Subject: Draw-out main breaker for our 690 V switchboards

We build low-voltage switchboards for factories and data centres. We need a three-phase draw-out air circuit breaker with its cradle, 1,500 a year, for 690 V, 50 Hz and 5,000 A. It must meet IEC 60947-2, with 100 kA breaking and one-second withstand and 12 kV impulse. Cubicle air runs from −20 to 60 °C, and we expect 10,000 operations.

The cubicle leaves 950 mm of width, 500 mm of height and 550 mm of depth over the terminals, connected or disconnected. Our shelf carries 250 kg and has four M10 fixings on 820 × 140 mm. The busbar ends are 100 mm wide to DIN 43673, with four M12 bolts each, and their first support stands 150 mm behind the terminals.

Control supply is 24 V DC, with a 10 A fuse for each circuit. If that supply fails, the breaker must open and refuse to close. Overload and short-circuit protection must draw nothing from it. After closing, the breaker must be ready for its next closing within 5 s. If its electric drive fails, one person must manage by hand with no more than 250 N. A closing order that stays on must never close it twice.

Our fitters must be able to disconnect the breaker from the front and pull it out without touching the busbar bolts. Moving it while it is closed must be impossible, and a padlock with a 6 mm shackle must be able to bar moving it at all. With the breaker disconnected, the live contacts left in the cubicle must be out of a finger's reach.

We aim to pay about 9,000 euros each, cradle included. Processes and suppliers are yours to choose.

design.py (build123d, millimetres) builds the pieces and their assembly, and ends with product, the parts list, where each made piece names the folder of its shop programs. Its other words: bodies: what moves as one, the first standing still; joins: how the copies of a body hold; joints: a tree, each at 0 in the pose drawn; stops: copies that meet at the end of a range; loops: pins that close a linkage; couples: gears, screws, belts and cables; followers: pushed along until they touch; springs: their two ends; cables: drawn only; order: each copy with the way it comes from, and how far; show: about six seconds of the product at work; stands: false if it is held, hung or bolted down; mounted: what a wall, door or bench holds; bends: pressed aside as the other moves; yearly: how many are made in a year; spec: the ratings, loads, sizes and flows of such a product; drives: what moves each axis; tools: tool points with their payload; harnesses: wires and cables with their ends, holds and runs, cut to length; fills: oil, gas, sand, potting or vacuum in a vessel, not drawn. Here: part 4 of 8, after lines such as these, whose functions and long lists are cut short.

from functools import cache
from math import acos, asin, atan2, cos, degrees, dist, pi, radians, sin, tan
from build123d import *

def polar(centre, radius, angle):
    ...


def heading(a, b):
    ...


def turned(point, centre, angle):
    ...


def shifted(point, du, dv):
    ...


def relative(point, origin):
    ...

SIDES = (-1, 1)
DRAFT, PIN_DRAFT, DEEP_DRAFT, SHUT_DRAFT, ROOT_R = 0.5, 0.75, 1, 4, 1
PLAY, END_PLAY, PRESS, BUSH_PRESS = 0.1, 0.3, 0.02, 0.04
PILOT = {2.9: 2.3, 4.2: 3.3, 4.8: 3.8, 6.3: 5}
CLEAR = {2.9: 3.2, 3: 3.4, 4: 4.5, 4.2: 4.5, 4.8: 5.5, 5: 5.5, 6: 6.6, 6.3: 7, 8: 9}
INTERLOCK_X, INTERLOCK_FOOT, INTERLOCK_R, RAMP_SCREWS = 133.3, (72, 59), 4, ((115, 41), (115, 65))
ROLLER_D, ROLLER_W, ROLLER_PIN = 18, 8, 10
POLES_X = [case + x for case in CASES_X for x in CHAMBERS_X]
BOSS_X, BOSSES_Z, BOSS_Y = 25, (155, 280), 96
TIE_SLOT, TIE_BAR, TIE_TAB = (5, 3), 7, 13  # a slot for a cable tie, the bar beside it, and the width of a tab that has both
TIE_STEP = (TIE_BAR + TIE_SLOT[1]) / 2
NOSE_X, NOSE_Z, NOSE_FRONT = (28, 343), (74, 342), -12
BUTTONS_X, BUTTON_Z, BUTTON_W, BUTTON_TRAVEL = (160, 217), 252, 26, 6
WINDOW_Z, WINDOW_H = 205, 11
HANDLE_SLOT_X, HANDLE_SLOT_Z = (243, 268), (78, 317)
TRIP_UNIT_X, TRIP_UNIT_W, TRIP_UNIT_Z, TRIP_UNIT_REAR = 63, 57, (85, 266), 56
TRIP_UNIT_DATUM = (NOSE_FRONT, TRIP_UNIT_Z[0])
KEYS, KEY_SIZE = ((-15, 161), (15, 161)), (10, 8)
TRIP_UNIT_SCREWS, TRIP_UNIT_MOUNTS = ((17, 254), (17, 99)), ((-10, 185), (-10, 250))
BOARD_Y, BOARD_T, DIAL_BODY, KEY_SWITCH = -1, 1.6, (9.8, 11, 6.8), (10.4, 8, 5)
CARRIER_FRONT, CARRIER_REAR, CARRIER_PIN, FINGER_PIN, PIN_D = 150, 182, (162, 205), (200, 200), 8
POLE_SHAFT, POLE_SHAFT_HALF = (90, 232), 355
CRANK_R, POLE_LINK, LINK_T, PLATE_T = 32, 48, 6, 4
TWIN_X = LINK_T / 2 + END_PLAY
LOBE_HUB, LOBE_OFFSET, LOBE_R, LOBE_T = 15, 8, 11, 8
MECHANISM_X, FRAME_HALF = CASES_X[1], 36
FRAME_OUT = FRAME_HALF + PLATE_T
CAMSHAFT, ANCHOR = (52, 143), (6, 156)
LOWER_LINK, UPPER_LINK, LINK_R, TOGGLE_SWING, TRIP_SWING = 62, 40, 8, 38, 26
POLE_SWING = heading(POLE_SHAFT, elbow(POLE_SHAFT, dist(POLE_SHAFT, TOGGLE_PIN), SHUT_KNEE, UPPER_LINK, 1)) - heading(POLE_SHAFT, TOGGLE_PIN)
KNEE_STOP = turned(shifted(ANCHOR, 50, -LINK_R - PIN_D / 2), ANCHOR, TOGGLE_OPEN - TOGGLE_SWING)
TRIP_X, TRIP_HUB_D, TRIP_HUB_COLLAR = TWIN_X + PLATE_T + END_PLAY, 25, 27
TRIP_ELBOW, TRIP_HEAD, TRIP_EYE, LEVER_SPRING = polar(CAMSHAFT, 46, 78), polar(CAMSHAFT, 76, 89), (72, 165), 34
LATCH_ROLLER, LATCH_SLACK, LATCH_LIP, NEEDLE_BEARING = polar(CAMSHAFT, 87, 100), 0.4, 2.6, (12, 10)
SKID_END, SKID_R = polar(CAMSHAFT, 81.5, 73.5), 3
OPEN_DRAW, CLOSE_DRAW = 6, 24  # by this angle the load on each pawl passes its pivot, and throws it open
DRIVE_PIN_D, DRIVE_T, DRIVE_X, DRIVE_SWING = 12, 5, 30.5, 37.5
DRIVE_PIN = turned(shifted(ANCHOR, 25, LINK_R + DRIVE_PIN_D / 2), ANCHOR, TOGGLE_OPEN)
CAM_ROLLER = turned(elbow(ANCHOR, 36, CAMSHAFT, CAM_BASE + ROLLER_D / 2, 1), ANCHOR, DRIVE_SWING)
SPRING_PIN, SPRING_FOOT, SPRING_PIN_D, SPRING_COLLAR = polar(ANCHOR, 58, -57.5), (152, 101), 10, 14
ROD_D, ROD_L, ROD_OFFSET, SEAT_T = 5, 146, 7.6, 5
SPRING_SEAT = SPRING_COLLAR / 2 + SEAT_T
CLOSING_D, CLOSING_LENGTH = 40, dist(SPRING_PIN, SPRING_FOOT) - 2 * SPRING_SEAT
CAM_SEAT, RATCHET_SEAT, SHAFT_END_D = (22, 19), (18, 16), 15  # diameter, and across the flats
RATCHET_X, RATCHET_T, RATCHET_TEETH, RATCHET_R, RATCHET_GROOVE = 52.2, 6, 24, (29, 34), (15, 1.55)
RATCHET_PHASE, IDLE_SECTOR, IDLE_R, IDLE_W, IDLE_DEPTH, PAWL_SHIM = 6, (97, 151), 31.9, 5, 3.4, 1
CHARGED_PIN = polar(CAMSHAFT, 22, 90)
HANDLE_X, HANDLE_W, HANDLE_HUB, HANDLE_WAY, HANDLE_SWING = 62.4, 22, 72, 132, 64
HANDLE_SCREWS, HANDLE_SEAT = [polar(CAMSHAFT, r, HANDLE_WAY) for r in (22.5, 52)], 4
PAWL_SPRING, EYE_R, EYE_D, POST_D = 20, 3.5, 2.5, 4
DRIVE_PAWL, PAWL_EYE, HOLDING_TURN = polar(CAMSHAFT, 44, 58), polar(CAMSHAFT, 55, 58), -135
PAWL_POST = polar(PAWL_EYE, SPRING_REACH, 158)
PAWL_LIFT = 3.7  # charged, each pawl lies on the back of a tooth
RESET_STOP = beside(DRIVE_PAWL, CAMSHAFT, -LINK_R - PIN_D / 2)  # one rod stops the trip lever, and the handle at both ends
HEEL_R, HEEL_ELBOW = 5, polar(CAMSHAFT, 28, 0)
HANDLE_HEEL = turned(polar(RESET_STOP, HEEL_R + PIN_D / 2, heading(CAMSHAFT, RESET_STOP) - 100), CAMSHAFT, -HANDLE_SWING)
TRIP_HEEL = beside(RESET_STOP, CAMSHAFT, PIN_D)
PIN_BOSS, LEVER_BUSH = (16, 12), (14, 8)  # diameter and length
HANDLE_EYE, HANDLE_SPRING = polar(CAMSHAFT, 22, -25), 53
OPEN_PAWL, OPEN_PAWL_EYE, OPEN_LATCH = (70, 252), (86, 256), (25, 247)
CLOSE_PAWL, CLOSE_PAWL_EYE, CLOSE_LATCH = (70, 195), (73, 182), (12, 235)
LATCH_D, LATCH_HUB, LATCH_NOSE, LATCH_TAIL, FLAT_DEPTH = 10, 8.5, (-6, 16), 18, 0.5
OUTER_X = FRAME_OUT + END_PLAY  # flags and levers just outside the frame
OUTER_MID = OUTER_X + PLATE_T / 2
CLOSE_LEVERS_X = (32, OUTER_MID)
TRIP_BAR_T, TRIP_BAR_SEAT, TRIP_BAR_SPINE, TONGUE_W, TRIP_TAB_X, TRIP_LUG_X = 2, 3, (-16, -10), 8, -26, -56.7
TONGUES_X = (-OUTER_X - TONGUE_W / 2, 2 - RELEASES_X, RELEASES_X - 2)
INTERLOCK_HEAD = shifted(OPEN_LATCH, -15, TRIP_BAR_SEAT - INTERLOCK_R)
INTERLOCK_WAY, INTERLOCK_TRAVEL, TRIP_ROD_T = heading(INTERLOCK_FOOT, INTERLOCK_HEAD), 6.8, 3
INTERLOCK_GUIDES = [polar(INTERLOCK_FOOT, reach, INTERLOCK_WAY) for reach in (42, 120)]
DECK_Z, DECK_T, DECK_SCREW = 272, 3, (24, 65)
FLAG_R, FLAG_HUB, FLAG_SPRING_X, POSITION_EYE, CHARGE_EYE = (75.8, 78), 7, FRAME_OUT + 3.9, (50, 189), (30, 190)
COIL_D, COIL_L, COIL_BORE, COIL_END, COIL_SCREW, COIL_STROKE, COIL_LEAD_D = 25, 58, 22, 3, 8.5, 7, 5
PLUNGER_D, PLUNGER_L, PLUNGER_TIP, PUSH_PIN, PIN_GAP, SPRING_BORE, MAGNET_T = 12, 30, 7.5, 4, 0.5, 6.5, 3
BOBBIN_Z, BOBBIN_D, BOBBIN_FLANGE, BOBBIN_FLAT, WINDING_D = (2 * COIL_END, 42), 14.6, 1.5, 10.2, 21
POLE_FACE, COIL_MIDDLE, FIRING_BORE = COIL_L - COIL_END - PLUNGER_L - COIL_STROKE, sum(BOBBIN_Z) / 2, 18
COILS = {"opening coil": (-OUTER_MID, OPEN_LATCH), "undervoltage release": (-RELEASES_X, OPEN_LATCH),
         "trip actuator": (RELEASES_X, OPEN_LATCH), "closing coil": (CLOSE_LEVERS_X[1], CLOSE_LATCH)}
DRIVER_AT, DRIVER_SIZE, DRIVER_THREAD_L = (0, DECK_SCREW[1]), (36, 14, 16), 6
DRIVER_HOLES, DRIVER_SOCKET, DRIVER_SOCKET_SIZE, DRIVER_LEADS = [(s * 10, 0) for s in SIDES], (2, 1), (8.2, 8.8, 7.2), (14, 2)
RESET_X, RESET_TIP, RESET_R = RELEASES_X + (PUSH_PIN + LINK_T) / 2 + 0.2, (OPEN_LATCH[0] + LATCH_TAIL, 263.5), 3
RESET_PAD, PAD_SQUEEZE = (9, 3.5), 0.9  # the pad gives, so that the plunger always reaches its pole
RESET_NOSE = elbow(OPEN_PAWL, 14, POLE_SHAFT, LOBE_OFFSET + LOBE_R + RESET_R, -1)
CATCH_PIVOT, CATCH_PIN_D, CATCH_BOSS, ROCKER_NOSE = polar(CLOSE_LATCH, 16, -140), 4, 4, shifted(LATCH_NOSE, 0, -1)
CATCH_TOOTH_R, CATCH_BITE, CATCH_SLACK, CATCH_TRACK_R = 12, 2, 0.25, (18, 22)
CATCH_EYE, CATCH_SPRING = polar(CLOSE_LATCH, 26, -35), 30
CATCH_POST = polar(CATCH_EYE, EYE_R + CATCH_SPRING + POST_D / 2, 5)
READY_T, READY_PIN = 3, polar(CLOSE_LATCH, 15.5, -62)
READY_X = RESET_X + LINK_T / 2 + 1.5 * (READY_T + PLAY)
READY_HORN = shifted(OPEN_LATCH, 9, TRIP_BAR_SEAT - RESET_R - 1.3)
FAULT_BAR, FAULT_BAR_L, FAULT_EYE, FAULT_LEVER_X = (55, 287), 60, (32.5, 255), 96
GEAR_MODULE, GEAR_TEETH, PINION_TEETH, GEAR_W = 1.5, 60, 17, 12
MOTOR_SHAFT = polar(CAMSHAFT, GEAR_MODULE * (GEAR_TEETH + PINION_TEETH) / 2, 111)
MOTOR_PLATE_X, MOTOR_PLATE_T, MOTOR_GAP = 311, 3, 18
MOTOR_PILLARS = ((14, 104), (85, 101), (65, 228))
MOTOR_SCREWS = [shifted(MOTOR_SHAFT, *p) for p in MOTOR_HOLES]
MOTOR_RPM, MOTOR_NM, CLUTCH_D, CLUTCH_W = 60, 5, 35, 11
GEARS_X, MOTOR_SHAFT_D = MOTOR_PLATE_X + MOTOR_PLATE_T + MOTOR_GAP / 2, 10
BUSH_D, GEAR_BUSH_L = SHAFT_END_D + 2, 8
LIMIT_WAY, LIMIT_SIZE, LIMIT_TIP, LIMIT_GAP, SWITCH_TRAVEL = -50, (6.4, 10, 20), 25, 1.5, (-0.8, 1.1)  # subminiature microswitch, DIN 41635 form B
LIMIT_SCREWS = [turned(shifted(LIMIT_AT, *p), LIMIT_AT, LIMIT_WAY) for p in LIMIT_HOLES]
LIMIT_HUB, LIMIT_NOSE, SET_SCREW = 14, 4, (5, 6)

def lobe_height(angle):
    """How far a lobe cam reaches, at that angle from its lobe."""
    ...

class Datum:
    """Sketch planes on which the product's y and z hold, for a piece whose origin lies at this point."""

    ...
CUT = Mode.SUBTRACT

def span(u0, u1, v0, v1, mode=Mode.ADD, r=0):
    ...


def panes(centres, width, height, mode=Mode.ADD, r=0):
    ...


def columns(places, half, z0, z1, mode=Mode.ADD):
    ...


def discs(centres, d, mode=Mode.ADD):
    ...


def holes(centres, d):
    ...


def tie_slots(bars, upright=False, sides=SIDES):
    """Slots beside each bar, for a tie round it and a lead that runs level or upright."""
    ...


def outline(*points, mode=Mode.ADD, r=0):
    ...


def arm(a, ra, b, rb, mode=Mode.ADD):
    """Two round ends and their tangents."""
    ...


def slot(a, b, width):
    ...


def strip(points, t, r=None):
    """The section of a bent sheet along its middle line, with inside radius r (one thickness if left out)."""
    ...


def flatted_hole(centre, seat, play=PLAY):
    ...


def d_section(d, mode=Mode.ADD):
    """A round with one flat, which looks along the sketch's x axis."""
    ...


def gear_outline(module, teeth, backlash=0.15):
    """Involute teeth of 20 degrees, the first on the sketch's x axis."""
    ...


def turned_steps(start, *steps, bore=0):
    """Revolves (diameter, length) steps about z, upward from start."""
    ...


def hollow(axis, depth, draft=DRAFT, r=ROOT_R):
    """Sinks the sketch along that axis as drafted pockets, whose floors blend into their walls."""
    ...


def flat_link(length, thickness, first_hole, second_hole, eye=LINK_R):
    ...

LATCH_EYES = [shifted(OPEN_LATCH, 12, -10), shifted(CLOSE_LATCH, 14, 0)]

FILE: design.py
def latch_notch(stock=0):
    """Lip, root and ledge of the trip lever's notch, round the opening pawl's roller."""
    way = heading(LATCH_ROLLER, OPEN_PAWL) - OPEN_DRAW
    touch = polar(LATCH_ROLLER, PIN_D / 2 + LATCH_SLACK - stock, way)
    return [polar(touch, LATCH_LIP, way + 90), polar(touch, -3, way + 90), *[shifted(LATCH_ROLLER, dy, -PIN_D / 2) for dy in (3, -2)]]


@cache
def make_trip_lever(stock=0):
    """Carries the toggle's anchor. Its notch bears on the opening pawl's roller; tripped, its skid holds the pawl up until it is back."""
    lip, *ledge = latch_notch(stock)
    end = polar(SKID_END, SKID_R, heading(CAMSHAFT, SKID_END))
    crown = polar(CAMSHAFT, (dist(CAMSHAFT, lip) + dist(CAMSHAFT, end)) / 2, (heading(CAMSHAFT, lip) + heading(CAMSHAFT, end)) / 2)
    with BuildPart() as lever:
        with BuildSketch(Datum(CAMSHAFT).side(0)) as blank:
            with BuildLine():
                Polyline(lip, *ledge, shifted(TRIP_HEAD, 0, -LINK_R), SKID_END, end)
                ThreePointArc(end, crown, lip)
            make_face()
            fillet([blank.vertices().sort_by_distance((*corner, 0))[0] for corner in (lip, *ledge[:2])], 0.5)
            arm(TRIP_HEAD, LINK_R - 1, SKID_END, SKID_R)
            arm(TRIP_ELBOW, LINK_R, TRIP_HEAD, LINK_R)
            arm(TRIP_ELBOW, LINK_R - 1, TRIP_HEEL, PIN_D / 2)
            arm(CAMSHAFT, 15.5, TRIP_ELBOW, LINK_R)
            arm(CAMSHAFT, 15.5, ANCHOR, LINK_R)
            arm(KNEE_STOP, 6, TRIP_EYE, EYE_R)
            holes([CAMSHAFT], TRIP_HUB_D - PRESS)
            holes([ANCHOR, KNEE_STOP], PIN_D - PRESS)
            holes([TRIP_EYE], EYE_D)
        extrude(amount=PLATE_T / 2, both=True)
    return lever.part


@cache
def make_lower_toggle_link():
    return flat_link(LOWER_LINK, PLATE_T, PIN_D + PLAY, PIN_D - PRESS)


@cache
def make_upper_toggle_link():
    return flat_link(UPPER_LINK, LINK_T, PIN_D + PLAY, PIN_D + PLAY)


@cache
def make_drive_lever():
    with BuildPart() as lever:
        with BuildSketch(Datum(ANCHOR).side(0)):
            arm(ANCHOR, 11, SPRING_PIN, 9)
            arm(ANCHOR, 11, CAM_ROLLER, 9)
            arm(ANCHOR, 11, DRIVE_PIN, 9.5)
            arm(DRIVE_PIN, 9.5, CAM_ROLLER, 9)
            holes([ANCHOR, DRIVE_PIN], DRIVE_PIN_D - PRESS)
            holes([SPRING_PIN], SPRING_PIN_D)
            holes([CAM_ROLLER], ROLLER_PIN - PRESS)
        extrude(amount=DRIVE_T / 2, both=True)
    return lever.part


RELIEF_R, RELIEF_DEPTH = 0.5, 0.3


def head_relief(d):
    """A round groove under a head on z = 0: the grinding wheel runs out in it, and the quench finds no notch."""
    with Locations((0, 0, -RELIEF_R)):
        Torus(d / 2 - RELIEF_DEPTH + RELIEF_R, RELIEF_R, mode=CUT)


def headed_pin(d, length, head_d, head_h):
    """The head stands on z = 0 and the shank points down."""
    with BuildPart() as pin:
        turned_steps(-length, (d, length), (head_d, head_h))
        chamfer(pin.edges().sort_by(Axis.Z)[0], 0.4)
        head_relief(d)
    return pin.part


ROLLER_STUD_L = DRIVE_T + ROLLER_W + 0.5
GUIDE_PIN_L, PAWL_PIN_L, HOLDING_PIN_L, FLAG_PIN_L = 14.4, 11.3, 22.4, 8.6


@cache
def make_lever_stud():
    """Pressed into a drive lever, it turns in the frame plate's bush."""
    return headed_pin(DRIVE_PIN_D, FRAME_HALF + LEVER_BUSH[1] - DRIVE_X, 16, 2)


@cache
def make_roller_stud():
    return headed_pin(ROLLER_PIN, ROLLER_STUD_L, 14, 2)


@cache
def make_guide_pin():
    return headed_pin(PIN_D, GUIDE_PIN_L, 10.5, 1.5)


@cache
def make_pawl_pin():
    return headed_pin(PIN_D, PAWL_PIN_L, 10.5, 1.5)


@cache
def make_holding_pin():
    return headed_pin(PIN_D, HOLDING_PIN_L, 10.5, 1.5)


@cache
def make_flag_pin():
    return headed_pin(PIN_D, FLAG_PIN_L, 10.5, 1.5)


LINK_PIN_D, LINK_GRIP = PIN_D - 0.05, 2 * (TWIN_X + PLATE_T) + PLAY


@cache
def make_link_pin():
    with BuildPart() as pin:
        turned_steps(-LINK_GRIP - 2.5, (LINK_PIN_D, 1.75), (6, 0.75), (LINK_PIN_D, LINK_GRIP), (12, 2))
        head_relief(LINK_PIN_D)
    return pin.part


@cache
def make_roller():
    with BuildPart() as roller:
        turned_steps(-ROLLER_W / 2, (ROLLER_D, ROLLER_W), bore=ROLLER_PIN + PLAY)
    return roller.part


FOOT_EYE, FOOT_STEM = (20, SPRING_SEAT + 5), (25, 30)
FOOT_STEPS = (-9, FOOT_EYE, (CLOSING_D, 4), FOOT_STEM)


@cache
def make_spring_foot():
    """An eye, the closing spring's fixed seat and a stem that holds the two guide rods, along z from the foot pin."""
    with BuildPart() as foot:
        turned_steps(*FOOT_STEPS)
        with BuildSketch(Plane.YZ):
            Circle((SPRING_PIN_D + PLAY) / 2)
        extrude(amount=FOOT_EYE[0] / 2, both=True, mode=CUT)
        with BuildSketch(Plane.XY.offset(SPRING_SEAT - 2)):
            discs([(0, s * ROD_OFFSET) for s in SIDES], ROD_D)
        extrude(amount=FOOT_STEM[1] + 2, mode=CUT)
    return foot.part


@cache
def make_guide_rod():
    """Two of them run through the closing spring and straddle the drive lever's pin."""
    with BuildPart() as rod:
        turned_steps(0, (ROD_D + PRESS, ROD_L))
        chamfer(rod.edges().filter_by(GeomType.CIRCLE), 0.5)
    return rod.part


@cache
def make_spring_seat():
    with BuildPart() as washer:
        with BuildSketch():
            Circle(CLOSING_D / 2)
            holes([(0, s * ROD_OFFSET) for s in SIDES], ROD_D + 0.2)
        extrude(amount=SEAT_T)
    return washer.part


@cache
def make_spring_pin():
    """The spring's seat bears on its two collars."""
    half, waist = DRIVE_X + DRIVE_T, ROD_D + 0.4
    end, collar = (SPRING_PIN_D + PRESS, half - CLOSING_D / 2), (SPRING_COLLAR, (CLOSING_D - waist) / 2)
    with BuildPart() as pin:
        turned_steps(-half, end, collar, (SPRING_PIN_D, waist), collar, end)
    return pin.part


def pawl_tail(pivot, latch, eye, slack):
    """Hub, spring eye and the tail that lies under the half-moon of the latch shaft."""
    reach, way = dist(pivot, latch), heading(pivot, latch)
    corner = lambda back, aside: polar(pivot, reach - back, way + degrees(asin(aside / reach)))
    arm(pivot, 8, eye, EYE_R)
    outline(polar(pivot, 6, way - 90), corner(0.5, LATCH_D / 2 + slack), corner(1.5, LATCH_D / 2 + 6), polar(pivot, 7, way + 90))
    holes([pivot], PIN_D + PLAY)
    holes([eye], EYE_D)


@cache
def make_opening_pawl():
    """Of the 1400 N on its roller, a tenth reaches the half-moon."""
    bore, width = NEEDLE_BEARING
    with BuildPart() as pawl:
        with BuildSketch(Datum(OPEN_PAWL).side(0)):
            arm(OPEN_PAWL, 7, LATCH_ROLLER, bore / 2 + 2.5)
            pawl_tail(OPEN_PAWL, OPEN_LATCH, OPEN_PAWL_EYE, LATCH_SLACK)
            holes([LATCH_ROLLER], bore)
        extrude(amount=width / 2, both=True)
    return pawl.part


LATCH_COLLAR_X = NEEDLE_BEARING[1] / 2 + 0.2

@cache
def make_latch_roller():
    """Runs on needles in the opening pawl, between a collar and a clip; its ends roll on the trip levers."""
    half, groove, collar = TRIP_X + PLATE_T + 0.4, (6, 0.75), (11, 1.2)
    end = half - LATCH_COLLAR_X
    with BuildPart() as roller:
        turned_steps(-half, (PIN_D, end - groove[1]), groove, (PIN_D, 2 * LATCH_COLLAR_X), collar, (PIN_D, end - collar[1]))
    return roller.part


CLOSE_PAWL_X, CLOSE_PAWL_T = 47.2, 5


@cache
def make_closing_pawl():
    """A hook round the ratchet wheel's pin, which throws it open when the half-moon lets go."""
    way, r = heading(CLOSE_PAWL, CHARGED_PIN) - CLOSE_DRAW, PIN_D / 2 + 0.02
    touch = polar(CHARGED_PIN, r, way)
    tip = polar(touch, 1.5, way + 90)
    hook = [shifted(CHARGED_PIN, 4, r + 1), shifted(CHARGED_PIN, -3, r + 1), polar(touch, -4, way + 90), tip, *[shifted(CHARGED_PIN, *p) for p in ((-7, -3.5), (-13, 4), (-9, 13))]]
    with BuildPart() as pawl:
        with BuildSketch(Datum(CLOSE_PAWL).side(0)):
            outline(*hook, shifted(CLOSE_PAWL, -4, 2), shifted(CLOSE_PAWL, 3, -5))
            pawl_tail(CLOSE_PAWL, CLOSE_LATCH, CLOSE_PAWL_EYE, 0.05)
        extrude(amount=CLOSE_PAWL_T / 2, both=True)
    return pawl.part


LATCH_CLIP_X, LATCH_GROOVE, LATCH_SWING = FRAME_HALF - 1.2, (8, 1.05), 21
# ends, notch, start of the clip's groove, flats with their depth and heading, screws in them, and the heading of the half-moon's face
LATCH_SHAFTS = {
    "opening": ((-OUTER_X - TONGUE_W - PLAY, FRAME_OUT), [s * (NEEDLE_BEARING[1] / 2 + 1) for s in SIDES], -LATCH_CLIP_X - LATCH_GROOVE[1],
                [[x + s * (TONGUE_W / 2 + PLAY) for s in SIDES] for x in TONGUES_X], LATCH_D / 2 - TRIP_BAR_SEAT, 90, TONGUES_X, heading(OPEN_LATCH, OPEN_PAWL) + LATCH_SWING),
    "closing": ((-FRAME_OUT, RATCHET_X), [CLOSE_PAWL_X + s * (CLOSE_PAWL_T / 2 + END_PLAY) for s in SIDES], LATCH_CLIP_X,
                [(CLOSE_LEVERS_X[0] - PLATE_T / 2, RATCHET_X)], FLAT_DEPTH, 0, (), heading(CLOSE_LATCH, CLOSE_PAWL) + LATCH_SWING),
}


def latch_shaft(ends, notch, groove, flats, depth, looks, screws, turn):
    """Cut to a half-moon where the pawl's tail passes, whose face looks along +x. The flats carry the trip bar or the latch lever."""
    with BuildPart() as shaft:
        turned_steps(ends[0], (LATCH_D, groove - ends[0]), LATCH_GROOVE, (LATCH_D, ends[1] - groove - LATCH_GROOVE[1]))
        for (start, end), floor, angle in [(notch, 0, 0), *[(flat, LATCH_D / 2 - depth, looks - turn) for flat in flats]]:
            with BuildSketch(Plane.XY.offset(start).rotated((0, 0, angle))):
                span(floor, LATCH_D, -LATCH_D, LATCH_D)
            extrude(amount=end - start, mode=CUT)
        for z in screws:
            with Locations(Plane((0, 0, z), z_dir=polar((0, 0), 1, looks - turn))):
                Hole(3 / 2)
    return shaft.part


@cache
def make_opening_latch():
    return latch_shaft(*LATCH_SHAFTS["opening"])


@cache
def make_closing_latch():
    return latch_shaft(*LATCH_SHAFTS["closing"])


@cache
def make_latch_lever():
    """Fast on the closing latch: the catch pulls its tooth, and its spring draws its heel back against the opening latch's shaft."""
    back, heel_r = (-90, -104, -118), 3
    heel = polar(OPEN_LATCH, LATCH_D / 2 + heel_r, -100)
    with BuildPart() as lever:
        with BuildSketch(Datum(CLOSE_LATCH).side(0)):
            with BuildLine():
                rim = ThreePointArc(*[polar(CLOSE_LATCH, CATCH_TOOTH_R, way) for way in back[::-1]])
                Polyline(rim @ 1, CLOSE_LATCH, polar(CLOSE_LATCH, LATCH_HUB - 1, back[-1] - 25), rim @ 0)
            make_face()
            discs([CLOSE_LATCH], 2 * LATCH_HUB)
            arm(CLOSE_LATCH, EYE_R, LATCH_EYES[1], EYE_R)
            arm(CLOSE_LATCH, heel_r, heel, heel_r)
            with Locations(CLOSE_LATCH):
                d_section(LATCH_D - PRESS, CUT)
            holes([LATCH_EYES[1]], EYE_D)
        extrude(amount=PLATE_T / 2, both=True)
    return lever.part


def rocker_cheek(*ends):
    pin = relative(CATCH_PIVOT, CLOSE_LATCH)
    with BuildPart() as cheek:
        with BuildSketch(Datum().side(0)):
            Circle(LINK_R)
            arm((0, 0), CATCH_BOSS, pin, CATCH_BOSS)
            for end in ends:
                arm((0, 0), EYE_R, end, EYE_R)
            holes([(0, 0)], LATCH_D + PLAY)
            holes([pin], CATCH_PIN_D - PRESS)
        extrude(amount=PLATE_T / 2, both=True)
    return cheek.part


@cache
def make_closing_rocker():
    """The close button pushes its nose, and the closing coil its tail."""
    return rocker_cheek(ROCKER_NOSE, (LATCH_TAIL, 0))


@cache
def make_rocker_link():
    """Carries the inner end of the catch's pin."""
    return rocker_cheek()


@cache
def make_closing_catch():
    """A hook behind the latch lever's tooth. Its tail is curved about the latch, so that the ready lever pushes it out wherever the rocker stands."""
    (inner, outer), round_latch = CATCH_TRACK_R, lambda r, *ways: [polar(CLOSE_LATCH, r, way) for way in ways]
    hook = [shifted(CLOSE_LATCH, y, z - CATCH_TOOTH_R) for y, z in ((-6, -0.5), (CATCH_SLACK, -0.5), (CATCH_SLACK, CATCH_BITE), (3.5, CATCH_BITE))]
    with BuildPart() as catch:
        with BuildSketch(Datum(CATCH_PIVOT).side(0)):
            with BuildLine():
                belly, track = ThreePointArc(*round_latch(outer, -82, -47, -12)), ThreePointArc(*round_latch(inner, -12, -44, -76))
                Line(belly @ 1, track @ 0)
                Polyline(track @ 1, *hook[::-1], *[polar(CATCH_PIVOT, CATCH_BOSS - 0.5, way) for way in (40, -90)], *round_latch(inner, -104), belly @ 0)
            make_face()
            discs([CATCH_PIVOT], 2 * CATCH_BOSS)
            arm(*round_latch(outer, heading(CLOSE_LATCH, CATCH_EYE)), EYE_R, CATCH_EYE, EYE_R)
            holes([CATCH_PIVOT], CATCH_PIN_D + PLAY)
            holes([CATCH_EYE], EYE_D)
        extrude(amount=PLATE_T / 2, both=True)
    return catch.part


@cache
def make_ready_lever():
    """A lobe on the pole shaft lifts its tail, or the trip bar presses its horn; either way its pin pushes the closing catch out.
    The catch's spring hangs on its leg, and draws its heel up against the opening latch's shaft.
    """
    lift, fork = 1.3, shifted(READY_HORN, 2, -12)
    tail, heel = shifted(POLE_SHAFT, LOBE_OFFSET, lobe_height(0) - lift + CATCH_BOSS), shifted(OPEN_LATCH, 0, -LATCH_D / 2 - RESET_R)
    with BuildPart() as lever:
        with BuildSketch(Datum(OPEN_PAWL).side(0)):
            arm(OPEN_PAWL, LINK_R - 0.5, READY_PIN, CATCH_BOSS)
            arm(polar(OPEN_PAWL, 14, heading(OPEN_PAWL, READY_PIN)), CATCH_BOSS, CATCH_POST, CATCH_BOSS)
            arm((OPEN_PAWL[0], tail[1]), CATCH_BOSS, tail, CATCH_BOSS)
            for end in (READY_HORN, heel):
                arm(fork, CATCH_BOSS, end, RESET_R)
            holes([OPEN_PAWL], PIN_D + PLAY)
            holes([READY_PIN, CATCH_POST], CATCH_PIN_D - PRESS)
        extrude(amount=READY_T / 2, both=True)
    return lever.part


@cache
def make_trip_bar():
    """Screwed to the opening latch. A release pushes each tongue down, the open button the tab back, and the trip rod the toe up; the return spring pulls the lug.
    Its wing presses the ready lever.
    """
    at, t, (front, rear), wing = Datum(), TRIP_BAR_T, TRIP_BAR_SPINE, READY_HORN[0] - OPEN_LATCH[0]
    mid, left, reach, eye = TRIP_BAR_SEAT + t / 2, TRIP_LUG_X + 1.5 * t, LATCH_TAIL + 3, relative(LATCH_EYES[0], OPEN_LATCH)
    with BuildPart() as bar:
        with BuildSketch(at.level(TRIP_BAR_SEAT)):
            span(left, TONGUES_X[-1], front, rear)
            span(left, -OUTER_X, -reach, reach, r=1)
            for x in TONGUES_X[1:]:
                span(x - TONGUE_W / 2, x + TONGUE_W / 2, front, reach, r=1)
            span(TONGUES_X[-1], READY_X + READY_T / 2, wing - 3, wing + 4, r=1)
            holes([(x, 0) for x in TONGUES_X], CLEAR[3])
        extrude(amount=t)
        with BuildSketch(at.side(TRIP_TAB_X)):
            strip([(rear - 1, mid), (rear + 1.5 * t, mid), (rear + 1.5 * t, LATCH_NOSE[1])], t)
        extrude(amount=TONGUE_W / 2, both=True)
        with BuildSketch(at.front(eye[0])):
            strip([(left + 1, mid), (TRIP_LUG_X, mid), (TRIP_LUG_X, eye[1])], t)
        extrude(amount=EYE_R, both=True)
        for d, mode in ((2 * EYE_R, Mode.ADD), (EYE_D, CUT)):
            with BuildSketch(at.side(TRIP_LUG_X)):
                discs([eye], d)
            extrude(amount=t / 2, both=True, mode=mode)
    return bar.part


@cache
def make_reset_lever():
    """As the poles open, a lobe on their shaft swings it, and its tip lifts a fired plunger back onto its pole."""
    with BuildPart() as lever:
        with BuildSketch(Datum(OPEN_PAWL).side(0)):
            discs([OPEN_PAWL], 2 * LINK_R)
            for end in (RESET_TIP, RESET_NOSE):
                arm(OPEN_PAWL, LINK_T, end, RESET_R)
            holes([OPEN_PAWL], PIN_D + PLAY)
        extrude(amount=LINK_T / 2, both=True)
    return lever.part


@cache
def make_trip_rod():
    """Feels the cradle's ramp, so that the breaker cannot be racked while it is closed."""
    ends = (INTERLOCK_FOOT, INTERLOCK_HEAD)
    shoulders = (polar(INTERLOCK_GUIDES[0], -INTERLOCK_TRAVEL, INTERLOCK_WAY), INTERLOCK_GUIDES[1])
    with BuildPart() as rod:
        with BuildSketch(Datum(INTERLOCK_FOOT).side(0)):
            arm(shoulders[0], LINK_R, shoulders[1], LINK_R)
            for shoulder, end in zip(shoulders, ends):
                arm(shoulder, LINK_R, end, INTERLOCK_R)
            for guide in INTERLOCK_GUIDES:
                slot(guide, polar(guide, -INTERLOCK_TRAVEL, INTERLOCK_WAY), PIN_D + 0.2)
        extrude(amount=TRIP_ROD_T / 2, both=True)
    return rod.part


def make_ratchet_wheel():
    """Four teeth are milled off in the drive pawl's track, so that the handle goes slack when the spring is charged."""
    at, (root, tip), step, (first, last) = Datum(CAMSHAFT), RATCHET_R, 360 / RATCHET_TEETH, IDLE_SECTOR
    with BuildPart() as wheel:
        with BuildSketch(at.side(0)) as teeth:
            outline(*[polar(CAMSHAFT, r, k * step + RATCHET_PHASE + a) for k in range(RATCHET_TEETH) for r, a in ((root - 0.3, 0), (tip, 0), (tip, 1.5))])
            fillet(teeth.vertices().sort_by_distance((*CAMSHAFT, 0))[:RATCHET_TEETH], 0.5)
            flatted_hole(CAMSHAFT, RATCHET_SEAT)
            holes([CHARGED_PIN], PIN_D - PRESS)
        extrude(amount=RATCHET_T)
        with BuildSketch(at.side(RATCHET_T)):
            SlotArc(Edge.make_three_point_arc(*[polar(CAMSHAFT, IDLE_R, a) for a in (first, (first + last) / 2, last)]), IDLE_W)
        extrude(amount=-IDLE_DEPTH, mode=CUT)
    return wheel.part


@cache
def make_ratchet_pawl():
    root, tip = RATCHET_R
    nose = [turned(polar(CAMSHAFT, r, a), DRIVE_PAWL, -PAWL_LIFT) for r, a in ((tip + 4, 62), (tip + 1.5, 77), (root + 0.5, 90), (tip + 3, 90), (tip + 15, 62))]
    with BuildPart() as pawl:
        with BuildSketch(Datum(DRIVE_PAWL).side(0)):
            arm(DRIVE_PAWL, 7.5, PAWL_EYE, EYE_R)
            outline(*nose)
            holes([DRIVE_PAWL], PIN_D + PLAY)
            holes([PAWL_EYE], EYE_D)
        extrude(amount=RATCHET_T)
    return pawl.part


@cache
def make_handle_arm():
    """Carries the drive pawl; at the end of a stroke its heel meets the stop rod."""
    rod = turned(RESET_STOP, CAMSHAFT, -HANDLE_SWING)
    with BuildPart() as plate:
        with BuildSketch(Datum(CAMSHAFT).side(0)):
            arm(CAMSHAFT, 13, HANDLE_EYE, EYE_R)
            for end in (DRIVE_PAWL, HANDLE_SCREWS[1]):
                arm(CAMSHAFT, LINK_R, end, LINK_R)
                arm(end, LINK_R, PAWL_POST, 5)
            outline(CAMSHAFT, DRIVE_PAWL, PAWL_POST, HANDLE_SCREWS[1])
            for end, r in ((CAMSHAFT, 13), (turned(HEEL_ELBOW, CAMSHAFT, heading(CAMSHAFT, DRIVE_PAWL)), LINK_R - 1), (HANDLE_HEEL, HEEL_R)):
                arm(HEEL_ELBOW, LINK_R + 1, end, r)
            slot(rod, turned(rod, CAMSHAFT, HANDLE_SWING / 2), PIN_D)
            holes([CAMSHAFT], BUSH_D)
            holes([DRIVE_PAWL], PIN_D - PRESS)
            holes([PAWL_POST], POST_D - PRESS)
            holes([HANDLE_EYE], EYE_D)
            holes(HANDLE_SCREWS, 6)
        extrude(amount=PLATE_T)
    return plate.part


@cache
def make_charging_handle():
    """Lies flush in the cover's slot; x = 0 is the face on the steel arm."""
    at, top, wall, width = Datum(CAMSHAFT), HANDLE_SLOT_Z[1] - 3, 3, HANDLE_W - PLATE_T
    knee, throat, skirt = (NOSE_FRONT, WINDOW_Z), (18, 222), (204, 228)
    grip, shank = [(NOSE_FRONT, top), knee, throat, (4, top)], [knee, (19, 130), (52, 176), throat]
    with BuildPart() as handle:
        with BuildSketch(at.side(width)):
            outline(grip[0], *shank, grip[-1])
            discs([CAMSHAFT], HANDLE_HUB)
        extrude(amount=-HANDLE_W, taper=PIN_DRAFT)
        with BuildSketch(at.side(-PLATE_T)):  # room for the steel arm, behind a skirt that hides it
            outline(polar(knee, wall, heading(knee, throat)), *[polar(CAMSHAFT, HANDLE_HUB / 2 - wall, way) for way in skirt], polar(CAMSHAFT, HANDLE_HUB, skirt[-1]),
                    shifted(CAMSHAFT, HANDLE_HUB, -HANDLE_HUB), polar(throat, HANDLE_HUB, heading(knee, throat)))
        extrude(amount=PLATE_T, taper=1, mode=CUT)
        with BuildSketch(at.side(width)):  # cored out from the right
            outline(*grip)
            offset(amount=-wall, kind=Kind.INTERSECTION)
        extrude(amount=wall - HANDLE_W, taper=PIN_DRAFT, mode=CUT)
        with BuildSketch(at.side(width)):
            outline(shifted(knee, 2.7, 1.5), (21, 133), (48, 176.5), shifted(throat, -2.6, -1.5))
            discs([CAMSHAFT], HANDLE_HUB - 2 * wall)
        extrude(amount=wall - width, taper=PIN_DRAFT, mode=CUT)
        with BuildSketch(at.side(1)):
            discs([CAMSHAFT], BUSH_D + 2 * wall)
            discs(HANDLE_SCREWS, 16)
            arm(polar(CAMSHAFT, 2 - HANDLE_HUB / 2, HANDLE_WAY), 1.2, polar(CAMSHAFT, 88, HANDLE_WAY), 1.2)
        extrude(amount=width - 1, taper=PIN_DRAFT)
        with BuildSketch(at.side(0)):
            discs([CAMSHAFT], BUSH_D + 0.6)
            discs(HANDLE_SCREWS, CLEAR[6])
        extrude(amount=width, taper=PIN_DRAFT, mode=CUT)
        with BuildSketch(at.side(width)):
            discs(HANDLE_SCREWS, 12)
        extrude(amount=HANDLE_SEAT - width, taper=PIN_DRAFT, mode=CUT)
    return handle.part


FLAG_CAM_R = (14, 16.6)


@cache
def make_flag_cam():
    """Its flat lets the charge flag drop when the spring is charged."""
    at, (flat, radius) = Datum(), FLAG_CAM_R
    with BuildPart() as cam:
        with BuildSketch(at.side(0)):
            Circle(radius)
            span(-radius, radius, flat, radius, CUT)
            flatted_hole((0, 0), RATCHET_SEAT)
        extrude(amount=PLATE_T)
        with BuildSketch(at.side(0)):
            Circle(12)
            flatted_hole((0, 0), RATCHET_SEAT)
        extrude(amount=RATCHET_X - OUTER_X)
    return cam.part


def flag(tail, eye, root, *face_ends):
    """A sprung rocker with a curved face of two fields behind its window; it tapers away from the side at root."""
    at, (inner, outer) = Datum(CLOSE_PAWL), FLAG_R
    with BuildPart() as rocker:
        for end in face_ends:
            with BuildSketch(at.side(root)):
                discs([CLOSE_PAWL], 2 * outer)
                holes([CLOSE_PAWL], 2 * inner)
                span(NOSE_FRONT, 0, WINDOW_Z - 1.5 * WINDOW_H, WINDOW_Z + WINDOW_H / 2 + 1, Mode.INTERSECT)
            extrude(amount=end - root, taper=PIN_DRAFT)
        for end in (shifted(CLOSE_PAWL, 3.5 - outer, 0), tail):
            with BuildSketch(at.side(root)):
                arm(CLOSE_PAWL, FLAG_HUB - 1, end, 3)
            extrude(amount=-2 * root, taper=PIN_DRAFT)
        with BuildSketch(at.side(root)):
            discs([CLOSE_PAWL], 2 * FLAG_HUB)
            discs([eye], 2 * EYE_R)
        extrude(amount=-2 * root, taper=PIN_DRAFT)
        with BuildSketch(at.side(root)):
            discs([CLOSE_PAWL], PIN_D + 0.3)
            discs([eye], EYE_D)
        extrude(amount=-2 * root, taper=PIN_DRAFT, mode=CUT)
    return rocker.part


@cache
def make_position_flag():
    return flag(shifted(POLE_SHAFT, 0, -lobe_height(POLE_SWING) - 3), POSITION_EYE, -PLATE_T / 2, BUTTONS_X[0] + BUTTON_W / 2 + 3 - MECHANISM_X + OUTER_MID)


@cache
def make_charge_flag():
    window = BUTTONS_X[1] - MECHANISM_X - OUTER_MID
    return flag(shifted(CAMSHAFT, 0, FLAG_CAM_R[0] + 3), CHARGE_EYE, PLATE_T / 2, window - BUTTON_W / 2 - 1, window + BUTTON_W / 2 + 2)


# ---------------------------------------------------------------- releases

DECK_DATUM, DECK_TOP = (DECK_SCREW[1], DECK_Z), DECK_Z + DECK_T
COILS_AT = [(x, latch[0] + LATCH_TAIL) for x, latch in COILS.values()]
COIL_HOLES = [(0, s * COIL_SCREW) for s in SIDES]
COIL_SCREWS = [shifted(p, *hole) for p in COILS_AT for hole in COIL_HOLES]
DRIVER_SCREWS = [shifted(DRIVER_AT, *hole) for hole in DRIVER_HOLES]
DECK_REAR, POST_X, POST_Y, POST_BARS_Z = 73, -27, 78, (310, 320, 330)  # a post behind the coils, to which three leads are tied
RESET_PAD_Z = RESET_TIP[1] + RESET_R - PAD_SQUEEZE
RESET_CLIP_Z, RESET_GROOVE = RESET_PAD_Z + RESET_PAD[1], (3.2, 0.65)


@cache
def make_coil_deck():
    at, mid = Datum(DECK_DATUM), DECK_Z + DECK_T / 2
    with BuildPart() as deck:
        with BuildSketch(at.level(DECK_Z)):
            span(-57, 57, 14, DECK_REAR, r=3)
            holes(COILS_AT, PUSH_PIN + 2)
            holes(COIL_SCREWS + DRIVER_SCREWS, CLEAR[3])
            holes([(s * DECK_SCREW[0], DECK_SCREW[1]) for s in SIDES], CLEAR[4])
        extrude(amount=DECK_T)
        with BuildSketch(at.side(POST_X)):
            strip([(DECK_REAR - 1, mid), (POST_Y, mid), (POST_Y, POST_BARS_Z[-1] + TIE_BAR / 2)], DECK_T)
        extrude(amount=TIE_TAB / 2, both=True)
        with BuildSketch(at.front(POST_Y)):
            panes([(POST_X, z - TIE_STEP) for z in POST_BARS_Z], *TIE_SLOT, r=0.5)
        extrude(amount=DECK_T, both=True, mode=CUT)
    return deck.part


@cache
def make_coil_cup():
    """The return path of the flux; its thick end guides the plunger."""
    with BuildPart() as cup:
        turned_steps(COIL_END, (COIL_D, COIL_L - COIL_END), bore=PUSH_PIN + 0.2)
        for d, end in ((COIL_BORE, BOBBIN_Z[1]), (PLUNGER_D + 0.2, COIL_L - COIL_END)):
            with BuildSketch():
                Circle(d / 2)
            extrude(amount=end, mode=CUT)
        with BuildSketch(Plane.XY.offset(COIL_L)):
            discs(COIL_HOLES, 3)
        extrude(amount=-2 * COIL_END, mode=CUT)
        with BuildSketch(Datum().back(0)):
            discs([(0, COIL_MIDDLE)], COIL_LEAD_D)
        extrude(amount=COIL_D, mode=CUT)
    return cup.part


def coil_pole(top, cone=False):
    with BuildPart() as pole:
        turned_steps(0, (COIL_D, COIL_END), (COIL_BORE + 3 * PRESS, COIL_END), (PLUNGER_D, top - BOBBIN_Z[0]), bore=PUSH_PIN + 0.2)
        with Locations((0, 0, top)):
            Hole(SPRING_BORE / 2, top - BOBBIN_Z[0])
            if cone:
                CounterSinkHole(PUSH_PIN / 2, PLUNGER_TIP / 2 + top - POLE_FACE, counter_sink_angle=90)
        with BuildSketch():
            discs(COIL_HOLES, 3)
        extrude(amount=BOBBIN_Z[0], mode=CUT)
    return pole.part


@cache
def make_cone_pole():
    """The cone doubles the pull at the start of the stroke."""
    return coil_pole(POLE_FACE + 2, cone=True)


@cache
def make_magnet_pole():
    """Carries the magnet, whose hold a pulse from the trip board cancels."""
    return coil_pole(POLE_FACE - MAGNET_T)


@cache
def make_coil_bobbin():
    low, high = BOBBIN_Z
    with BuildPart() as bobbin:
        turned_steps(low + BOBBIN_FLANGE, (BOBBIN_D, high - low - 2 * BOBBIN_FLANGE))
        for end, s in zip(BOBBIN_Z, SIDES):
            with BuildSketch(Plane.XY.offset(end - s * BOBBIN_FLANGE)):
                Circle(COIL_BORE / 2 - 0.15)
            extrude(amount=s * (BOBBIN_FLANGE - PLAY), taper=2)
        for end in BOBBIN_Z:
            with BuildSketch(Plane.XY.offset(end)):
                Circle(PLUNGER_D / 2 + 0.35)
            extrude(amount=COIL_MIDDLE - end, taper=PIN_DRAFT, mode=CUT)
        with BuildSketch(Plane.XY.offset(high)):  # flats keep the gate's vestige off the cup
            columns([0], COIL_BORE / 2, BOBBIN_FLAT, COIL_BORE)
        extrude(amount=low - high, mode=CUT)
    return bobbin.part


def release_winding():
    with BuildPart() as winding:
        turned_steps(BOBBIN_Z[0] + BOBBIN_FLANGE, (WINDING_D, BOBBIN_Z[1] - BOBBIN_Z[0] - 2 * BOBBIN_FLANGE), bore=BOBBIN_D + 0.05)
    return winding.part


@cache
def make_shunt_winding():
    """3.6 ohms: 6.7 A at 24 V, for a pulse."""
    return release_winding()


@cache
def make_undervoltage_winding():
    """0.94 ohms: its driver gives 15 A for 0.1 s to draw the plunger in, then 1.5 A and 2 W to hold it."""
    return release_winding()


@cache
def make_trip_winding():
    """26 ohms: 0.5 A from the trip board's capacitor."""
    return release_winding()


def pin_reach(latch):
    """From the deck down to the trip bar, or to the tail of the closing rocker."""
    return DECK_TOP - latch[1] - (TRIP_BAR_SEAT + TRIP_BAR_T + 2 * PIN_GAP if latch == OPEN_LATCH else EYE_R + PIN_GAP)


@cache
def make_shunt_plunger():
    """Drawn onto the cone pole, it pushes its pin out through the pole."""
    tip = POLE_FACE + COIL_STROKE
    with BuildPart() as plunger:
        turned_steps(tip, (PLUNGER_D, PLUNGER_L))
        chamfer(plunger.edges().sort_by(Axis.Z)[0], (PLUNGER_D - PLUNGER_TIP) / 2)
        with BuildSketch():
            Circle((PUSH_PIN - PRESS) / 2)
        extrude(amount=COIL_L, mode=CUT)
    return plunger.part


@cache
def make_sprung_plunger():
    """Let go by its pole, it is fired by the spring in its bore, and pushes its pin out through the cup."""
    groove_w, shank = RESET_GROOVE[1], DECK_TOP - RESET_CLIP_Z
    with BuildPart() as plunger:
        turned_steps(POLE_FACE, (PLUNGER_D, PLUNGER_L), (PUSH_PIN, COIL_STROKE + COIL_END + shank - groove_w), RESET_GROOVE, (PUSH_PIN, pin_reach(OPEN_LATCH) - shank))
        with BuildSketch(Plane.XY.offset(POLE_FACE)):
            Circle(SPRING_BORE / 2)
        extrude(amount=FIRING_BORE, mode=CUT)
    return plunger.part


@cache
def make_undervoltage_plunger():
    """Its spring keeps the trip bar down, and so bars closing, until the control voltage draws it back onto the cone pole."""
    with BuildPart() as plunger:
        turned_steps(POLE_FACE, (PLUNGER_D, PLUNGER_L), (PUSH_PIN, COIL_STROKE + COIL_END + pin_reach(OPEN_LATCH)))
        chamfer(plunger.edges().sort_by(Axis.Z)[0], (PLUNGER_D - PLUNGER_TIP) / 2)
        with BuildSketch(Plane.XY.offset(POLE_FACE)):
            Circle(SPRING_BORE / 2)
        extrude(amount=FIRING_BORE, mode=CUT)
    return plunger.part


# ---------------------------------------------------------------- charging motor and controls

MOTOR_OUTLINE = ((6, 96), (BOSS_Y - 6, 96), (BOSS_Y - 6, 172), (70, 190), (70, 236), (0, 236), (0, 104))
MOTOR_FOOT = (POLES_X[-1] - BOSS_X, BOSSES_Z[0])
MOTOR_BARS = ((28, 87), (-2, 202), (51, 284))  # the leads are tied under the gear, in front of the gearbox and beside the motor
GUARD_GAP, GUARD_WALL, GUARD_EYE, GUARD_W = 1, 1.5, 8.6, MOTOR_GAP - END_PLAY


@cache
def make_motor_plate():
    """Carries the gear motor; its foot takes the torque to the case"""
    at, mid = Datum(CAMSHAFT), MOTOR_PLATE_T / 2
    foot, (under, front, upper) = shifted(MOTOR_FOOT, -MOTOR_PLATE_X, 0), MOTOR_BARS
    with BuildPart() as plate:
        with BuildSketch(at.side(0)):
            outline(*MOTOR_OUTLINE)
            span(under[0] - TIE_TAB / 2, under[0] + TIE_TAB / 2, under[1] - TIE_BAR / 2, CAMSHAFT[1], r=2)
            span(front[0] - TIE_BAR / 2, CAMSHAFT[0], front[1] - TIE_TAB / 2, front[1] + TIE_TAB / 2, r=2)
            span(upper[0] - TIE_STEP - TIE_TAB / 2, upper[0] + TIE_BAR / 2, MOTOR_SHAFT[1], upper[1] + TIE_TAB / 2, r=2)
            tie_slots([under], sides=[1])
            tie_slots([front], upright=True, sides=[1])
            tie_slots([upper], upright=True, sides=[-1])
            holes([CAMSHAFT], BUSH_D)
            holes([MOTOR_SHAFT], 14)
            holes([*MOTOR_PILLARS, *MOTOR_SCREWS], CLEAR[4])
            holes(LIMIT_SCREWS, CLEAR[2.9])
        extrude(amount=MOTOR_PLATE_T)
        with BuildSketch(at.level(foot[1] - 12)):
            strip([(mid, BOSS_Y - 7), (mid, BOSS_Y - mid), (foot[0] - 8, BOSS_Y - mid)], MOTOR_PLATE_T)
        extrude(amount=24)
        with BuildSketch(at.front(BOSS_Y)):
            discs([foot], CLEAR[4.8])
        extrude(amount=MOTOR_PLATE_T, mode=CUT)
    return plate.part


@cache
def make_limit_cam():
    """Set on the camshaft so that its nose stops the motor 5 degrees before the charged position, beyond the cams' crest"""
    with BuildPart() as cam:
        with BuildSketch(Datum().side(0)):
            arm((0, 0), LIMIT_HUB, (0, LIMIT_NOSE - LIMIT_TIP), LIMIT_NOSE)
            holes([(0, 0)], SHAFT_END_D + PLAY)
        extrude(amount=-LOBE_T)
        with BuildSketch():
            discs([(-LOBE_T / 2, 0)], SET_SCREW[0])
        extrude(amount=LIMIT_HUB, mode=CUT)
    return cam.part


@cache
def make_gear_guard():
    """A band round both gears that keeps fingers and leads out; its eyes slip over two standoffs between the plates"""
    at, eyes, eye_r = Datum(CAMSHAFT), MOTOR_PILLARS[:2], GUARD_EYE / 2 + GUARD_WALL
    rooms = [(centre, GEAR_MODULE * (teeth + 2) + 2 * GUARD_GAP) for centre, teeth in ((CAMSHAFT, GEAR_TEETH), (MOTOR_SHAFT, PINION_TEETH))]
    with BuildPart() as guard:
        with BuildSketch(at.side(0)):
            for eye in eyes:
                arm(eye, eye_r, polar(eye, 2 * eye_r, heading(eye, CAMSHAFT)), eye_r)
        extrude(amount=GUARD_W, taper=PIN_DRAFT)
        for wall, mode in ((GUARD_WALL, Mode.ADD), (0, CUT)):
            for centre, d in rooms:
                with BuildSketch(at.side(0)):
                    discs([centre], d + 2 * wall)
                extrude(amount=GUARD_W, taper=PIN_DRAFT, mode=mode)
        with BuildSketch(at.side(0)):
            discs(eyes, GUARD_EYE)
        extrude(amount=GUARD_W, taper=PIN_DRAFT, mode=CUT)
    return guard.part


@cache
def make_gear_plate():
    """Outer plate of the motor's gearing"""
    with BuildPart() as plate:
        with BuildSketch(Datum(CAMSHAFT).side(0)):
            outline(*MOTOR_OUTLINE, r=3)
            holes([CAMSHAFT], BUSH_D)
            holes(MOTOR_PILLARS, CLEAR[4])
        extrude(amount=MOTOR_PLATE_T)
    return plate.part


def spur_gear(teeth, bore, flat=False):
    with BuildPart() as gear:
        with BuildSketch(Datum().side(0)):
            gear_outline(GEAR_MODULE, teeth)
            d_section(bore, CUT) if flat else holes([(0, 0)], bore)
        extrude(amount=GEAR_W / 2, both=True)
    return gear.part


@cache
def make_output_gear():
    """Pressed on a one-way clutch, so that the handle does not turn the motor"""
    return spur_gear(GEAR_TEETH, CLUTCH_D - PRESS)


@cache
def make_motor_pinion():
    return spur_gear(PINION_TEETH, MOTOR_SHAFT_D - PRESS, flat=True)


STRAP_DATUM, STRAP_T, STRAP_TOP = (BOSS_Y, BOSSES_Z[0]), 2, TRIP_UNIT_Z[1] + 1
RISER_X, RISER_BARS_Z = 112, (182, 238, 294)  # the trip unit's leads rise along a strip beside it
LEG_BARS, FINGER_BAR = [(TRIP_UNIT_X + s * 22.5, 88) for s in SIDES], (80, 326)  # two legs take the sensors' leads, a finger the fault contact's
RESET_SCREWS, CLINCH_HOLE = ((58, 69), (58, 83)), 5.4  # (x, y)


@cache
def make_trip_unit_strap():
    """Bridges the pole shaft and carries the trip unit"""
    at, (low, high) = Datum(STRAP_DATUM), BOSSES_Z
    foot, face = BOSS_Y - STRAP_T / 2, TRIP_UNIT_REAR + STRAP_T / 2
    shelf, riser = STRAP_TOP - STRAP_T / 2, RISER_X - POLES_X[3]
    *legs, finger = (shifted(bar, -POLES_X[3], 0) for bar in (*LEG_BARS, FINGER_BAR))
    with BuildPart() as strap:
        with BuildSketch(at.side(0)):
            strip([(foot, low - 9), (foot, low + 14), (face, low + 14), (face, shelf), (foot, shelf), (foot, high + 9)], STRAP_T)
        extrude(amount=BOSS_X + 8, both=True)
        with BuildSketch(at.front(TRIP_UNIT_REAR + STRAP_T)):
            span(BOSS_X, riser + TIE_BAR / 2, RISER_BARS_Z[0] - TIE_TAB / 2, FAULT_EYE[1] + 4, r=2)
            span(riser + TIE_BAR / 2 - TIE_TAB, riser + TIE_BAR / 2, RISER_BARS_Z[1], RISER_BARS_Z[2] + TIE_TAB / 2, r=2)
            tie_slots([(riser, z) for z in RISER_BARS_Z], upright=True, sides=[-1])
        extrude(amount=STRAP_T)
        with BuildSketch(at.front(BOSS_Y)):
            for (x, z), root, s in ((legs[0], low, -1), (legs[1], low, -1), (finger, high, 1)):
                span(x - TIE_TAB / 2, x + TIE_TAB / 2, root, z + s * TIE_BAR / 2, r=2)
                tie_slots([(x, z)], sides=[-s])
        extrude(amount=STRAP_T)
        with BuildSketch(at.level(STRAP_TOP)):
            discs([shifted(p, -POLES_X[3], 0) for p in RESET_SCREWS], CLINCH_HOLE)
        extrude(amount=-STRAP_T, mode=CUT)
        with BuildSketch(at.front(BOSS_Y)):
            discs([(s * BOSS_X, z) for s in SIDES for z in BOSSES_Z], CLEAR[4.8])
            discs([shifted(p, TRIP_UNIT_X - POLES_X[3], 0) for p in TRIP_UNIT_MOUNTS], CLINCH_HOLE)
            discs([(FAULT_LEVER_X - POLES_X[3], FAULT_EYE[1])], EYE_D)
        extrude(amount=BOSS_Y - TRIP_UNIT_REAR, mode=CUT)
    return strap.part


TRIP_FACE_T, TRIP_WALL, BOARD_RIBS_Z = 2.5, 2, (105, KEYS[0][1], 237)
SENSOR_ENTRY, SENSOR_ENTRY_SIZE, CONTROL_ENTRY, CONTROL_ENTRY_D = (-1, 103), (20, 22), (14, 140), 15  # the leads come in at the back with their plugs on
SENSOR_BAR, CONTROL_BAR = (SENSOR_ENTRY[0], 160), (CONTROL_ENTRY[0], 123)  # the leads are tied to the inside of the back wall

@cache
def make_trip_unit_case():
    at, (low, high), half = Datum(TRIP_UNIT_DATUM), TRIP_UNIT_Z, TRIP_UNIT_W / 2
    rim, seat = NOSE_FRONT + TRIP_FACE_T, BOARD_Y + BOARD_T
    with BuildPart() as case:
        with BuildSketch(at.back(rim)):
            span(-half, half, low, high, r=2)
        extrude(amount=TRIP_UNIT_REAR - rim, taper=DEEP_DRAFT)
        with BuildSketch(at.back(rim)):
            span(-half + TRIP_WALL, half - TRIP_WALL, low + TRIP_WALL, high - TRIP_WALL, r=1.8)
        hollow(Axis.Y, TRIP_UNIT_REAR - rim - TRIP_WALL, DEEP_DRAFT, TRIP_WALL / 4)
        with BuildSketch(at.front(TRIP_UNIT_REAR - TRIP_WALL)):  # posts and ribs under the board
            discs(TRIP_UNIT_SCREWS, 8.5)
        extrude(amount=TRIP_UNIT_REAR - TRIP_WALL - seat, taper=PIN_DRAFT)
        with BuildSketch(at.front(TRIP_UNIT_REAR - 1)):
            panes([(s * (half - 3.1), z) for s in SIDES for z in BOARD_RIBS_Z], 3, 2)
        extrude(amount=TRIP_UNIT_REAR - 1 - seat, taper=DRAFT)
        with BuildSketch(at.front(seat + 10)):
            discs(TRIP_UNIT_SCREWS, PILOT[2.9])
        extrude(amount=10, mode=CUT)
        with BuildSketch(at.front(TRIP_UNIT_REAR)):
            discs(TRIP_UNIT_SCREWS, 5.3)
        extrude(amount=TRIP_UNIT_REAR - seat - 12, taper=PIN_DRAFT, mode=CUT)
        with BuildSketch(at.front(TRIP_UNIT_REAR)):
            discs(TRIP_UNIT_MOUNTS, CLEAR[4])
            panes([SENSOR_ENTRY], *SENSOR_ENTRY_SIZE, r=5)
            discs([CONTROL_ENTRY], CONTROL_ENTRY_D)
            panes([shifted(bar, s * TIE_STEP, 0) for bar in (SENSOR_BAR, CONTROL_BAR) for s in SIDES], *TIE_SLOT[::-1], r=0.5)
        extrude(amount=TRIP_WALL, mode=CUT)
    return case.part
